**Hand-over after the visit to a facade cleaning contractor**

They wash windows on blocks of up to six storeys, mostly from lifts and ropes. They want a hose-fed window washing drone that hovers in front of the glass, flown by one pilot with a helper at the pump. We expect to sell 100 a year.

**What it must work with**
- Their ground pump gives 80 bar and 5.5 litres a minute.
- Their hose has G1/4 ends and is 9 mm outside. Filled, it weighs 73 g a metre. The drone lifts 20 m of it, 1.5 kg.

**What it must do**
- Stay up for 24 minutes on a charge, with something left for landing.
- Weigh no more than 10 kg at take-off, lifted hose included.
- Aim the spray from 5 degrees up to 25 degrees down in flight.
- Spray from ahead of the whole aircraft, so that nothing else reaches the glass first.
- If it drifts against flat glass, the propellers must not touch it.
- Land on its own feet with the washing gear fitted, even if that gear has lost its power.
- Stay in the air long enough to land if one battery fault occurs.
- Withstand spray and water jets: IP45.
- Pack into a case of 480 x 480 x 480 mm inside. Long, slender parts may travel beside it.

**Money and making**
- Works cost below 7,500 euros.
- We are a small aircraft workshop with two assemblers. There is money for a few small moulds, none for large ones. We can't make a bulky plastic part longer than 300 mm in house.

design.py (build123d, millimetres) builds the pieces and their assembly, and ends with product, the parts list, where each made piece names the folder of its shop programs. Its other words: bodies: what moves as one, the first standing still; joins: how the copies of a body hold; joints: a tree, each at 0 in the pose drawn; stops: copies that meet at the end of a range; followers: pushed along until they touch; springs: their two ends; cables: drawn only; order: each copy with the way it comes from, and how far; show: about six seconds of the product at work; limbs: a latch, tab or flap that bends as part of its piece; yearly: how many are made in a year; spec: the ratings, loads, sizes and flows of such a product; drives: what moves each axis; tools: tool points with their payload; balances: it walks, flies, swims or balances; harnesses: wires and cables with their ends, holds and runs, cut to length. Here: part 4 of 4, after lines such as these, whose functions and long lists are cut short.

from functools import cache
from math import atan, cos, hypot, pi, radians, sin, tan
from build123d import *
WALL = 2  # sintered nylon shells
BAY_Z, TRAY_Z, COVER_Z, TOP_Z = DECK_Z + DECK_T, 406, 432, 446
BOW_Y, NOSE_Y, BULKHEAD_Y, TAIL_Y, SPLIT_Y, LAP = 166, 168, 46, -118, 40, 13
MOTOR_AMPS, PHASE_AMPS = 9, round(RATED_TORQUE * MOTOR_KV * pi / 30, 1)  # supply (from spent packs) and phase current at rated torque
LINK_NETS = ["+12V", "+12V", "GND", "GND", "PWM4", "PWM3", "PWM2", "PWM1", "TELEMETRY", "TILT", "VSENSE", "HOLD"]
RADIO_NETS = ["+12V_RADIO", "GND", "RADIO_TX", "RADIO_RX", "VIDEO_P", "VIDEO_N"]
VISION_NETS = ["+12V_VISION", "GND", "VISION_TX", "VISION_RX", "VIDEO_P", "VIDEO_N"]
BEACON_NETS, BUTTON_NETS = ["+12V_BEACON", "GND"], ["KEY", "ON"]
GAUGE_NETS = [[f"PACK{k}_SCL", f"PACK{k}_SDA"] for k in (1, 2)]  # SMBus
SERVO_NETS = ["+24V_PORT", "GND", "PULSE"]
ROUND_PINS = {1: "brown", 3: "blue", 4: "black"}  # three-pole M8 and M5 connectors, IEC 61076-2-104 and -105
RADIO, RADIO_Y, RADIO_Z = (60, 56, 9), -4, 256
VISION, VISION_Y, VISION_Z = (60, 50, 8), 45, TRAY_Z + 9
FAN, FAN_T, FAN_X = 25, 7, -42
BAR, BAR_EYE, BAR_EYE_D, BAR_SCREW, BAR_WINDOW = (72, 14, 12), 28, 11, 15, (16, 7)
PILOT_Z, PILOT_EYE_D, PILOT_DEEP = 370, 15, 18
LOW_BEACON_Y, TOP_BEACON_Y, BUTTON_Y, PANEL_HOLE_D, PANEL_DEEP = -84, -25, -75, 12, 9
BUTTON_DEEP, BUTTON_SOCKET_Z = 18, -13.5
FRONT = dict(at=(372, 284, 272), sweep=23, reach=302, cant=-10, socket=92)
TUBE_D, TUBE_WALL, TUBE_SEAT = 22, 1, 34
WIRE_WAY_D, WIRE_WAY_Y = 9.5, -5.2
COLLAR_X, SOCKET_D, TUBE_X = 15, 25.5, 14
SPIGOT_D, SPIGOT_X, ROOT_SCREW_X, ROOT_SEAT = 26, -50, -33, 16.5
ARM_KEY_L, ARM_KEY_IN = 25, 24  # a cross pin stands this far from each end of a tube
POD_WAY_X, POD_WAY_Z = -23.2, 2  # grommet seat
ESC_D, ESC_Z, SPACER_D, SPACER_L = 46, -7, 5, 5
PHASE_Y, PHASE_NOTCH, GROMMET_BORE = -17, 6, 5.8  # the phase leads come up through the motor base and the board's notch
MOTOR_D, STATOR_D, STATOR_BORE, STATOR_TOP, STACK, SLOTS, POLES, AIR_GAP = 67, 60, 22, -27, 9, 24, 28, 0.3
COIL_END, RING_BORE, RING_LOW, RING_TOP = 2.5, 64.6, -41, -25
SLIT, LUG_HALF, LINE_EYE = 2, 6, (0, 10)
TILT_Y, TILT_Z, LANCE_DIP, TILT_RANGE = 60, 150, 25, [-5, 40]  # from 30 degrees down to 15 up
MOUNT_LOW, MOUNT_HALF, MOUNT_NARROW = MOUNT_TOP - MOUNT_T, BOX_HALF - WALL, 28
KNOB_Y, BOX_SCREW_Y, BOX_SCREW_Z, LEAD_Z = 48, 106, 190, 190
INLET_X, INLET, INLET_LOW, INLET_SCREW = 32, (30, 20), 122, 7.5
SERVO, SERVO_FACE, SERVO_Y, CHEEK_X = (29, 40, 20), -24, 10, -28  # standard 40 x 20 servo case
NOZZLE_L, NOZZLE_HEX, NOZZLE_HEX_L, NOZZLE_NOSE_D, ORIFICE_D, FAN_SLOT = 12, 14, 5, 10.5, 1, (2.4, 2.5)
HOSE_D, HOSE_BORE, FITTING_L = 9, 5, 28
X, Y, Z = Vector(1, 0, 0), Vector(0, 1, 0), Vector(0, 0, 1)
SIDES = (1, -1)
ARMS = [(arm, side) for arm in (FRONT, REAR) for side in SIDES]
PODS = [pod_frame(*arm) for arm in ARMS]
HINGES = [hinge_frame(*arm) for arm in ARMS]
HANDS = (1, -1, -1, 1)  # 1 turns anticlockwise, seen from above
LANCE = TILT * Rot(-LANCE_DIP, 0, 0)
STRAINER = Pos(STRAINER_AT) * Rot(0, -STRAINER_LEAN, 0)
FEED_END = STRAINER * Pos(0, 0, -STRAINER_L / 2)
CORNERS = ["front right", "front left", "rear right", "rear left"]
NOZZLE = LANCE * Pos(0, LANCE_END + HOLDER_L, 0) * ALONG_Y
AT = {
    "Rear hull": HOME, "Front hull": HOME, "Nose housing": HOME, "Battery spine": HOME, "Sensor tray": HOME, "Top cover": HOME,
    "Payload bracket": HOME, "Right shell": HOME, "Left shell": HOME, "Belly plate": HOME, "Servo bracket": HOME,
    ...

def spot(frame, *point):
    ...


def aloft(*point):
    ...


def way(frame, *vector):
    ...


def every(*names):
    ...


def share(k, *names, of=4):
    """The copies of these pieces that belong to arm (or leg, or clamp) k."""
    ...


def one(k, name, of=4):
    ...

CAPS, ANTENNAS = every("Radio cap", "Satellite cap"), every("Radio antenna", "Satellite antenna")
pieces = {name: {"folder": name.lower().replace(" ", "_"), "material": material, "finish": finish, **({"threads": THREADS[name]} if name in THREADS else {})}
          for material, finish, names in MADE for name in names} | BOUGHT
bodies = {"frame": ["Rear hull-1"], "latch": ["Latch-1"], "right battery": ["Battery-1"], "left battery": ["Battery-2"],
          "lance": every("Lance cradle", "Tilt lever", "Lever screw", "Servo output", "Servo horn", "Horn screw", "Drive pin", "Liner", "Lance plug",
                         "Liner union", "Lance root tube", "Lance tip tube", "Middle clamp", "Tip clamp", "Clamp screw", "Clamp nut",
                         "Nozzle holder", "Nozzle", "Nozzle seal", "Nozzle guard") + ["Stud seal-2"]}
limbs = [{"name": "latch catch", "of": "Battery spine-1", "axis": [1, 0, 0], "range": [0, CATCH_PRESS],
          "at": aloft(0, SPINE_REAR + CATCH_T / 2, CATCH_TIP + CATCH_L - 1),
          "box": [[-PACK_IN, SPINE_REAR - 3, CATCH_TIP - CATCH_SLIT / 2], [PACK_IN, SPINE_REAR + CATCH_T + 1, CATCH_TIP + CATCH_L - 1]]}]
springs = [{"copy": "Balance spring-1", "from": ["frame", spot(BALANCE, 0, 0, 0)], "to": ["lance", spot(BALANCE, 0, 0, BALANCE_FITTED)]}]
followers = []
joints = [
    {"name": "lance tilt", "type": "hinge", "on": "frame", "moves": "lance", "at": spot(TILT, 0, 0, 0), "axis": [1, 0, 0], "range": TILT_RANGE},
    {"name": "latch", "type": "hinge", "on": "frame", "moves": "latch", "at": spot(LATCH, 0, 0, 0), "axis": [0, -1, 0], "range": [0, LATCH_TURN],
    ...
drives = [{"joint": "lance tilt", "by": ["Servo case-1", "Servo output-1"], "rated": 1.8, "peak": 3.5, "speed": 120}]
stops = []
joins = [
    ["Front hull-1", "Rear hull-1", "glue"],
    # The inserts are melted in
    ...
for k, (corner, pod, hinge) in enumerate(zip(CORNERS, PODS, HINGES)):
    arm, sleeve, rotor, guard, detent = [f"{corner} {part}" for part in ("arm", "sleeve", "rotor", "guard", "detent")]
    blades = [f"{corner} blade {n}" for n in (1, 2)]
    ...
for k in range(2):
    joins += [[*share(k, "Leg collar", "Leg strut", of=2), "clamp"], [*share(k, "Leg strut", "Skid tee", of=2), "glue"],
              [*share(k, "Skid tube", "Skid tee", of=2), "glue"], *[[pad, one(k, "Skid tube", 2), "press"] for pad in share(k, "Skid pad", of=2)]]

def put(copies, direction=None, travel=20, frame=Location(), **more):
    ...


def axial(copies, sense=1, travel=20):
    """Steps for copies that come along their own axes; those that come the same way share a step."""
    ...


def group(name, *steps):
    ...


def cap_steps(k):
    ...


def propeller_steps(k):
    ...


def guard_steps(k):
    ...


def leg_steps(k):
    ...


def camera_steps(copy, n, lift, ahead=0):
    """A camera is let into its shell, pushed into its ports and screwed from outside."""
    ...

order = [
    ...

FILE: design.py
    group("deck", put("Battery spine-1"), *axial(["Insert-5"]), put("Deck-1", -Z), *axial(every("Spine screw"))),
    put("Deck gasket-1", Z), put("@deck", Z), *axial(every("Deck screw")),
    group("nose", put("Nose housing-1"), *axial(every("Battery contact", "Contact screw"))),
    put("Nose gasket-1", Z, 120), put("@nose", Z, 120), *axial(every("Nose screw", "Board damper", "Flight board"), travel=125),
    *camera_steps("Pilot camera-1", 6, 60), put("Tray gasket-1", Z), put("Sensor tray-1", Z),
    *[put(copy, path=[[-s * 4, 0, 0], [0, 0, 30]]) for s, copy in zip(SIDES, every("Vent mesh"))],
    *axial(every("Vision module", "Vision screw") + ["Thermal pad-1", "Heat sink-1"], travel=40), put("Fan-1", Z, 30),
    *[step for n in range(4) for step in camera_steps(f"Stereo bar-{n + 1}", n, 30)], *axial(every("Tray screw"), travel=40),
    group("cover", put("Top cover-1"), *camera_steps("Stereo bar-5", 4, -20), *axial(["Beacon-1", "Power button-1", "Panel nut-1", "Panel nut-3"])),
    put("Cover gasket-1", Z), put("@cover", Z), *axial(every("Cover screw")),
    *[step for k in range(4) for step in cap_steps(k)],
    *[step for k in range(2) for step in leg_steps(k)],
    put("Payload bracket-1", Y), *axial(every("Bracket screw")), *axial(every("Damper"), -1),
    group("trunnion", put("Trunnion-1"), put("Swivel seal-1", -X, 30), put("Swivel seal-2", -X), put("Stud seal-1", X)),
    group("swivel", put("Inlet block-1"), put("@trunnion", -X), put("Lance cradle-1", -X, 40), put("Trunnion clip-1", Z, 25),
          put("Tilt lever-1", -X), *axial(every("Lever screw"))),
    group("servo", put("Servo bracket-1"), put(["Servo case-1", "Servo output-1"], -X, 30),
          *axial(every("Servo screw", "Servo horn", "Horn screw", "Drive pin"))),
    group("washing unit", put("Belly plate-1"), *axial(every("Spring post")), put("@swivel", -Z), *axial(every("Inlet screw")),
          put("Balance spring-1", -X), put("@servo", path=[[-2.8, 0, 0], [0, 0, -80]]), *axial(every("Cheek screw"))),
    put("@washing unit", -Z), *axial(every("Mount screw")[:2], travel=90), *axial(every("Mount screw")[2:]),
    group("nozzle", put("Nozzle-1"), put("Nozzle seal-1", -Y, 15, LANCE), put("Nozzle guard-1", Y, 20, LANCE)),
    group("lance", put("@liner"), put("Stud seal-2", -Y, 15, LANCE),
          *[put(copy, Y, travel, LANCE) for copy, travel in (("Lance root tube-1", 680), ("Middle clamp-1", 390), ("Lance tip tube-1", 430),
                                                            ("Tip clamp-1", 30), ("Nozzle seal-2", 45))],
          put("Nozzle holder-1", Y, 20, LANCE), put("@nozzle", Y, 20, LANCE), *axial(every("Clamp nut", "Clamp screw"))),
    put("@lance", Y, 60, LANCE),
    put("Whip hose-1", -Z),
    *[put(copy, path=[[0, 0, -50], [s * 40, 0, 0], [s * 20, 20, 0]]) for s, copy in zip(SIDES, every("Right shell", "Left shell"))],
    *axial(every("Shell knob", "Shell screw")),
    *[put(copy, -Z, travel, STRAINER) for copy, travel in (("Strainer-1", 20), ("Hose sleeve-1", 110), ("Feed hose-1", 50))],
    *[step for k in range(4) for step in propeller_steps(k) + guard_steps(k)],
    put(every("Battery"), -Y, 190), *axial(every("Latch", "Latch spring", "Latch bush", "Latch screw")),
]

# Supply rails and leads:
#   52.8 V, 28 A in hover   each fused pack > blade contact > XT60 > its own ideal diode and soft-start switch on the power board > main bus
#   52.8 V, 7 A an arm      bus > 20 A fuse > XT30 > arm > XT30 > speed controller > MR30 > stator (10.2 A in hover, 10.9 rated, 20 for seconds)
#   24 V, 1 A (3 A peak)    bus > 3 A fuse > converter > 2.5 A fuse > M8 accessory socket > tilt servo, with its pulse line
#   12 V, 1.4 A             bus > 2 A fuse > converter > flight board; a resettable fuse each for radio, vision (fan, upper beacon) and lower beacon
#   3.3 V, 0.1 A            made on the flight board, for its controller, inertial units, barometers and compass
#   Throttle and telemetry run from the flight board over the power board to each speed controller, which is set up through its throttle line.
#   The controllers let the rotors coast down, as the ideal diodes take nothing back. Each pack's gauge has an SMBus pair to the flight board.
#   Antennas and the lower stereo bar plug into the radio module, the other cameras into the vision module.
#   Pressed, the power button closes both pack switches; released or unplugged, it cuts all rails and the drives. While the motors are armed,
#   the flight controller holds the switches shut through HOLD, so that no fault of the button or its lead stops them in the air.
# Grommets are filled with silicone round their wires, which isn't drawn

def board_end(board, ref, **more):
    return {"board": board, "ref": ref, **more}


def unit_end(copy, by, point, out, row=None, **more):
    """A socket on a bought unit, in that unit's own coordinates."""
    name, _, number = copy.rpartition("-")
    place = AT[name][int(number) - 1]
    return {"on": copy, "by": by, "at": spot(place, *point), "out": way(place, out), **({"row": way(place, row)} if row else {}), **more}


def harness(name, after, ends, runs, holds=None, braided=None, **conductors):
    """Each run is (end or hold, guide points, end or hold); its cut length comes from CUT_LENGTHS."""
    cut = [[start, length, *rest] for (start, *rest), length in zip(runs, CUT_LENGTHS[name])]
    return {"name": name, "after": after, "ends": ends, "holds": holds or {},
            "runs": [{"via": run, "cover": "braid"} if run[0] == braided else run for run in cut], **conductors}


def loom(name, after, a, b, nets, points=(), amps=0.1, gauge="AWG28", b_pins=None):
    """Single wires, pin for pin, or in the order of b_pins."""
    colours = iter(["white", "yellow", "green", "blue", "orange", "grey", "violet", "brown"])
    wires = [[net, f"a.{pin}", f"b.{far}", f"{gauge} silicone {'red' if net[0] == '+' else 'black' if net == 'GND' else next(colours)}",
              amps if net[0] == "+" or net == "GND" else 0.01] for pin, (net, far) in enumerate(zip(nets, b_pins or range(1, len(nets) + 1)), 1)]
    return harness(name, after, {"a": a, "b": b}, [["a", *points, "b"]], wires=wires)


def camera_lead(name, after, copy, depth, socket, points):
    ends = {"a": unit_end(copy, "JST SH 8", (0, 0, -depth), -Z, X), "b": socket}
    return harness(name, after, ends, [["a", *[aloft(*point) for point in points], "b"]],
                   cables=[{"kind": "micro coax camera cable", "d": 1.4, "from": "a", "to": "b", "amps": 0.2}])


def vision_socket(x, edge, pins=8):
    return unit_end("Vision module-1", f"JST SH {pins}", (x, edge * VISION[1] / 2, VISION[2] / 2), Y * edge, X, keyed="by label")


def arm_harness(k):
    (arm, side), pod, hinge, esc = ARMS[k], PODS[k], HINGES[k], one(k, "Speed controller")
    ahead = 1 if arm is FRONT else -1
    ends = {"power": board_end("Power board-1", f"J{3 + k}", keyed="by label"), "pulse": board_end("Power board-1", f"J{7 + k}", keyed="by label"),
            "radio": unit_end("Radio module-1", "U.FL", (side * 27, ahead * 24, RADIO[2]), Z, exit=[0, ahead, 0]),
            "supply": board_end(esc, "J1", fitted_in_place=True), "throttle": board_end(esc, "J3", fitted_in_place=True),
            "aerial": unit_end(ANTENNAS[k], "U.FL", (0, 0, 0), -Z, exit=way(pod, -Y))}
    holds = {"root": {"by": share(k, "Grommet")[0], "at": spot(hinge, SPIGOT_X + 2, WIRE_WAY_Y, 0), "along": way(hinge, X)},
             "neck": {"by": share(k, "Grommet")[1], "at": spot(pod, POD_WAY_X - 2, 0, POD_WAY_Z), "along": way(pod, X)}}
    if arm is FRONT:
        power, pulse, coax = [(20, 130, 259), (23, 112, 277), (24, 100, 266)], [(14, 128, 256), (12, 104, 258)], [(20, 133, 255), (28, 108, 262), (45, 94, 273)]
    else:
        power, pulse, coax = [(14, -112, 268), (24, -64, 279), (24, -52, 266)], [(9, -112, 266), (12, -58, 260)], [(11, -114, 272), (31, -70, 284), (31, -45, 270)]
    inside = lambda points: [aloft(side * x, y, z) for x, y, z in reversed(points)]
    loop = [(-8, -2, 3), (10, -6, 8), (14, -13, 17)] if arm is FRONT else [(-8, -2, 3), (9, -3, 14), (9, -11, 32), (1, -13, 45)]
    arm_way = [spot(hinge, x, WIRE_WAY_Y, 0) for x in (-10, TUBE_X, TUBE_X + ARM_KEY_IN)] + [spot(hinge, 85, 6, 0), spot(hinge, 130, -6, 0)]
    runs = [["power", *inside(power), "root"], ["pulse", *inside(pulse), "root"], ["wall" if arm is FRONT else "radio", *inside(coax), "root"],
            ["root", *arm_way, spot(pod, TUBE_SEAT - arm["socket"] - ARM_KEY_IN, 0, 5.5), "neck"],
            ["neck", spot(pod, -13, 0, 14), spot(pod, -11, -6, 24), "supply"], ["neck", spot(pod, -2, -4, 4), spot(pod, 8, -10, 11), "throttle"],
            ["neck", *[spot(pod, *point) for point in loop], "aerial"]]
    if arm is FRONT:
        holds["wall"] = {"by": "tape", "on": "Front hull-1", "at": aloft(side * 51.2, 78, 274), "along": [0, 1, 0]}
        runs += [["radio", aloft(side * 36, 48, 268), "wall"]]
    wires = [[f"ARM{k + 1}>VBAT", "power.2", "supply.2", "AWG16 silicone red", MOTOR_AMPS],
             ["GND>RETURN", "power.1", "supply.1", "AWG16 silicone black", MOTOR_AMPS],
             *[[net, f"pulse.{pin}", f"throttle.{pin}", f"AWG28 silicone {colour}", 0.01]
               for pin, (net, colour) in enumerate(((f"PWM{k + 1}>PWM", "white"), ("GND", "black"), ("TELEMETRY", "yellow")), 1)]]
    return harness(f"{CORNERS[k]} arm", "Radio screw-1", ends, runs, holds, braided="root", wires=wires,
                   cables=[{"kind": "coax 1.13", "d": 1.13, "from": "radio", "to": "aerial", "amps": 0.05}])


def motor_leads(k):
    """The controllers are alike; a clockwise motor has two of its leads crossed in its plug."""
    pod, coils = PODS[k], (1, 2, 3)[::HANDS[k]]
    ends = {"a": board_end(one(k, "Speed controller"), "J2", fitted_in_place=True),
            "b": unit_end(one(k, "Stator"), "lead", (0, PHASE_Y, STATOR_TOP + COIL_END), Z, X, pitch=2.1)}
    return harness(f"{CORNERS[k]} motor", one(k, "Controller screw"), ends, [["a", spot(pod, 0, 5, 21), spot(pod, 0, -13, 12), spot(pod, 0, PHASE_Y, ESC_Z), "b"]],
                   wires=[[f"PH{phase}", f"a.{pin}", f"b.{coil}", f"AWG16 PTFE {('red', 'yellow', 'blue')[coil - 1]}", PHASE_AMPS]
                          for pin, (phase, coil) in enumerate(zip("ABC", coils), 1)])


def battery_leads(k):
    """Each pair bears the whole hover current, should the other pack fail."""
    ends = {"a": unit_end(f"Battery contact-{k + 1}", "solder", (0, -2, -8), -Z, X, pitch=8), "b": board_end("Power board-1", f"J{k + 1}")}
    return harness(f"battery {k + 1}", "Nose screw-1", ends, [["a", aloft(SIDES[k] * 30, 72, 336), aloft(SIDES[k] * 21, 73, 295), "b"]],
                   wires=[[net, f"a.{pin}", f"b.{pin}", f"AWG12 silicone {colour}", 2 * MOTOR_AMPS]
                          for pin, net, colour in ((1, "GND", "black"), (2, f"PACK{k + 1}", "red"))])


def gauge_lead(k):
    contact = unit_end(f"Battery contact-{k + 1}", "solder", (0, 4, -8), -Z, X, pitch=2.5)
    return loom(f"gauge {k + 1}", "Flight board-1", contact, board_end("Flight board-1", f"J{4 + k}", keyed="by label"), GAUGE_NETS[k],
                [aloft(SIDES[k] * 35, 100, 355), aloft(SIDES[k] * 32, 128, 346)])


def button_lead():
    """One jacketed cable from the sealed plug down to the power board: nothing of it lies open in the vented tray."""
    ends = {"a": unit_end("Power button-1", "M5 3", (0, PANEL_HOLE_D / 2, BUTTON_SOCKET_Z), Y),
            "b": board_end("Power board-1", "J14", after="Radio screw-1")}
    holds = {"floor": {"by": "tape", "on": "Sensor tray-1", "at": aloft(44, VISION_Y, TRAY_Z + WALL + 1.8), "along": [0, 1, 0]},
             "wall": {"by": "tape", "on": "Nose housing-1", "at": aloft(0, BULKHEAD_Y + WALL + 1.8, 358), "along": [0, 0, 1], "after": "Nose screw-1"}}
    runs = [["a", aloft(14, -26, 428), aloft(34, 4, 418), "floor"],
            ["floor", *[aloft(*point) for point in ((36, 86, 418), (20, 110, 404), (8, 85, 390))], "wall"], ["wall", aloft(-3, 68, 296), "b"]]
    cores = [[net, str(pole), str(pin), ROUND_PINS[pole], 0.01] for pin, (net, pole) in enumerate(zip(BUTTON_NETS, (1, 4)), 1)]
    return harness("button", "Fan-1", ends, runs, holds, cables=[{"kind": "2x0.14 cable", "d": 3.2, "from": "a", "to": "b", "cores": cores}])


def panel_lead(copy):
    return unit_end(copy, "lead", (0, 0, -PANEL_DEEP), -Z, X, pitch=2.5)


def servo_lead():
    """Runs from the accessory socket round the payload bracket and back into the washing unit."""
    ends = {"a": unit_end("Accessory socket-1", "M8 3", (0, 0, 6), Z), "b": unit_end("Servo case-1", "lead", (-44, SERVO_Y + SERVO[1] / 2, 0), Y)}
    holds = {"tie": {"tie": "Payload bracket-1", "at": aloft(22, 224, 234.7), "along": [0.8, 0.58, -0.13]},
             "plate": {"by": "tape", "on": "Belly plate-1", "at": aloft(-24, 110, MOUNT_LOW - 2.2), "along": [1, 0, 0]}}
    runs = [["a", *[aloft(*point) for point in ((-26, 224, 264), (-38, 250, 246), (-16, 272, 228), (18, 266, 222), (35, 244, 222))], "tie"],
            ["tie", *[aloft(*point) for point in ((4, 190, 214), (0, 150, LEAD_Z + 1), (0, 135, LEAD_Z))], "plate"],
            ["plate", aloft(-44, 114, 172), "b"]]
    cores = [[net, str(pole), str(pin), ROUND_PINS[pole], amps] for pin, (net, pole, amps) in enumerate(zip(SERVO_NETS, ROUND_PINS, (1, 1, 0.01)), 1)]
    return harness("servo", "Mount screw-1", ends, runs, holds, cables=[{"kind": "3x0.25 cable", "d": 4, "from": "a", "to": "b", "cores": cores}])


CUT_LENGTHS = {
    **{f"front {side} arm": [100, 95, 110, 350, 54, 55, 70, 70] for side in ("right", "left")},
    **{f"rear {side} arm": [130, 130, 145, 305, 54, 55, 95] for side in ("right", "left")},
    **{f"{corner} motor": [75] for corner in CORNERS}, **{f"{name} {k}": [110] for name in ("battery", "gauge") for k in (1, 2)},
    "servo": [205, 150, 70], "button": [110, 170, 130], "flight link": [140], "radio link": [150], "vision link": [145], "accessory": [90],
    "lower beacon": [75], "fan": [45], "upper beacon": [95], "front camera": [85], "rear camera": [125], "right camera": [90], "left camera": [85],
    "upper camera": [115], "pilot camera": [105], "lower camera": [110]}
harnesses = [
    *[arm_harness(k) for k in range(4)], *[motor_leads(k) for k in range(4)], *[battery_leads(k) for k in range(2)],
    *[gauge_lead(k) for k in range(2)], servo_lead(), button_lead(),
    loom("flight link", "Flight board-1", board_end("Power board-1", "J11"), board_end("Flight board-1", "J1"), LINK_NETS,
         [aloft(-4, 84, 300), aloft(-8, 88, 330), aloft(-10, 104, 336)], 0.65),
    loom("radio link", "Flight board-1", unit_end("Radio module-1", "JST GH 6", (0, RADIO[1] / 2, 5), Y, X, after="Radio screw-1"),
         board_end("Flight board-1", "J2", keyed="by label"), RADIO_NETS,
         [aloft(2, 54, 270), aloft(6, 68, 305), aloft(12, 86, 334), aloft(14, 104, 334)], 0.45),
    loom("vision link", "Fan-1", board_end("Flight board-1", "J3", after="Flight board-1", keyed="by label"), vision_socket(22, 1, 6), VISION_NETS,
         [aloft(24, 120, 385), aloft(22, 104, 416)], 0.8),
    loom("accessory", "Radio screw-1", board_end("Power board-1", "J12"), unit_end("Accessory socket-1", "solder", (0, 0, -10), -Z, X, pitch=2),
         SERVO_NETS, [aloft(-2, 108, 270), aloft(-10, 130, 283)], 1, "AWG24", ROUND_PINS),
    loom("lower beacon", "Power board screw-1", panel_lead("Beacon-2"), board_end("Power board-1", "J13"), BEACON_NETS,
         [aloft(0, -82, 245), aloft(0, -68, 256)]),
    loom("fan", "Fan-1", unit_end("Fan-1", "lead", (0, -FAN / 2, 0), -Y, Z, pitch=1.5), vision_socket(-26, -1, 2), ["+12V", "GND"],
         [aloft(-40, 16, 423), aloft(-33, 7, 422)]),
    loom("upper beacon", "Fan-1", panel_lead("Beacon-1"), vision_socket(19, -1, 2), ["+12V", "GND"], [aloft(8, -32, 423), aloft(24, -20, 424)]),
    camera_lead("front camera", "Stereo bar-4", "Stereo bar-1", BAR[2], vision_socket(-7, 1), [(-4, 110, 418)]),
    camera_lead("rear camera", "Stereo bar-4", "Stereo bar-2", BAR[2], vision_socket(-4, -1), [(-6, -50, 413)]),
    camera_lead("right camera", "Stereo bar-4", "Stereo bar-3", BAR[2], vision_socket(8, -1), [(16, -42, 415), (8, -10, 416)]),
    camera_lead("left camera", "Stereo bar-4", "Stereo bar-4", BAR[2], vision_socket(-16, -1), [(-20, -42, 418)]),
    camera_lead("upper camera", "Stereo bar-4", "Stereo bar-5", BAR[2], vision_socket(7, 1), [(12, 136, 414), (34, 120, 422), (14, 96, 426)]),
    camera_lead("pilot camera", "Stereo bar-4", "Pilot camera-1", PILOT_DEEP, vision_socket(-22, 1), [(-10, 122, 382), (-20, 106, 414)]),
    camera_lead("lower camera", "Radio screw-1", "Stereo bar-6", BAR[2], unit_end("Radio module-1", "JST SH 8", (0, -RADIO[1] / 2, 5), -Y, X),
                [(0, -102, 252), (0, -72, 266)]),
]


def guard_line(side, front, rear):
    """A cord tied through the eyes of two rim corners."""
    a, b = [Vector(spot(AT["Rim corner"][n - 1], *LINE_EYE, 0)) for n in (front, rear)]
    along = (b - a).normalized()
    knots = [("front", a, -Z), ("front", a + along * 5 - Z * 3.5, along), ("rear", b - along * 5 - Z * 3.5, along), ("rear", b, Z)]
    return {"d": 1.5, "finish": "black cord", "through": [[f"{end} {side} guard", list(point), list(to)] for end, point, to in knots]}


def flight(turns):
    return {f"{corner} rotor": hand * 360 * turns for corner, hand in zip(CORNERS, HANDS)}


product = {
    "name": "Tethered window washing drone",
    "yearly": 100,
    "pieces": pieces, "bodies": bodies, "joins": joins, "joints": joints, "stops": stops, "drives": drives,
    "limbs": limbs, "springs": springs, "followers": followers, "order": order, "harnesses": harnesses,
    "cables": [guard_line("right", 2, 5), guard_line("left", 3, 8)],
    "tools": [{"on": "Nozzle-1", "at": spot(NOZZLE, 0, 0, NOZZLE_L), "payload_kg": 0.02},  # the water in the lance
              {"on": "Inlet block-1", "at": aloft(INLET_X, TILT_Y, INLET_LOW), "payload_kg": 1.5}],  # 20 m of hose, at 73 g/m with its water
    "balances": True,
    "show": [{"move": {**flight(4), "lance tilt": TILT_RANGE[1]}, "seconds": 2, "steady": True},
             {"move": {**flight(8), "lance tilt": TILT_RANGE[0]}, "seconds": 2, "steady": True},
             {"move": {**flight(12), "lance tilt": LANCE_DIP}, "seconds": 2, "steady": True}],
    # 6.95 kg of aircraft with batteries; guards (0.5), washing unit (0.7) and the hose drawn (0.25) are estimates
    "spec": {"grams": 8400, "volts": 52.8, "watts": 1185, "run_hours": 0.4, "ip": 45,
             "loads": [{"on": "Nozzle-1", "newtons": 12, "way": way(LANCE, -Y)}, {"on": "Inlet block-1", "newtons": 15, "way": [0, 0, -1]},
                       *[{"on": base, "newtons": 45, "way": way(pod, Z)} for base, pod in zip(every("Motor base"), PODS)],
                       {"in": "Liner-1", "bar": 80}],
             "flows": [{"of": "water", "bar": 80, "in": spot(FEED_END, 0, 0, -FITTING_L), "out": spot(NOZZLE, 0, 0, NOZZLE_L - 3), "bore": ORIFICE_D}]},
}
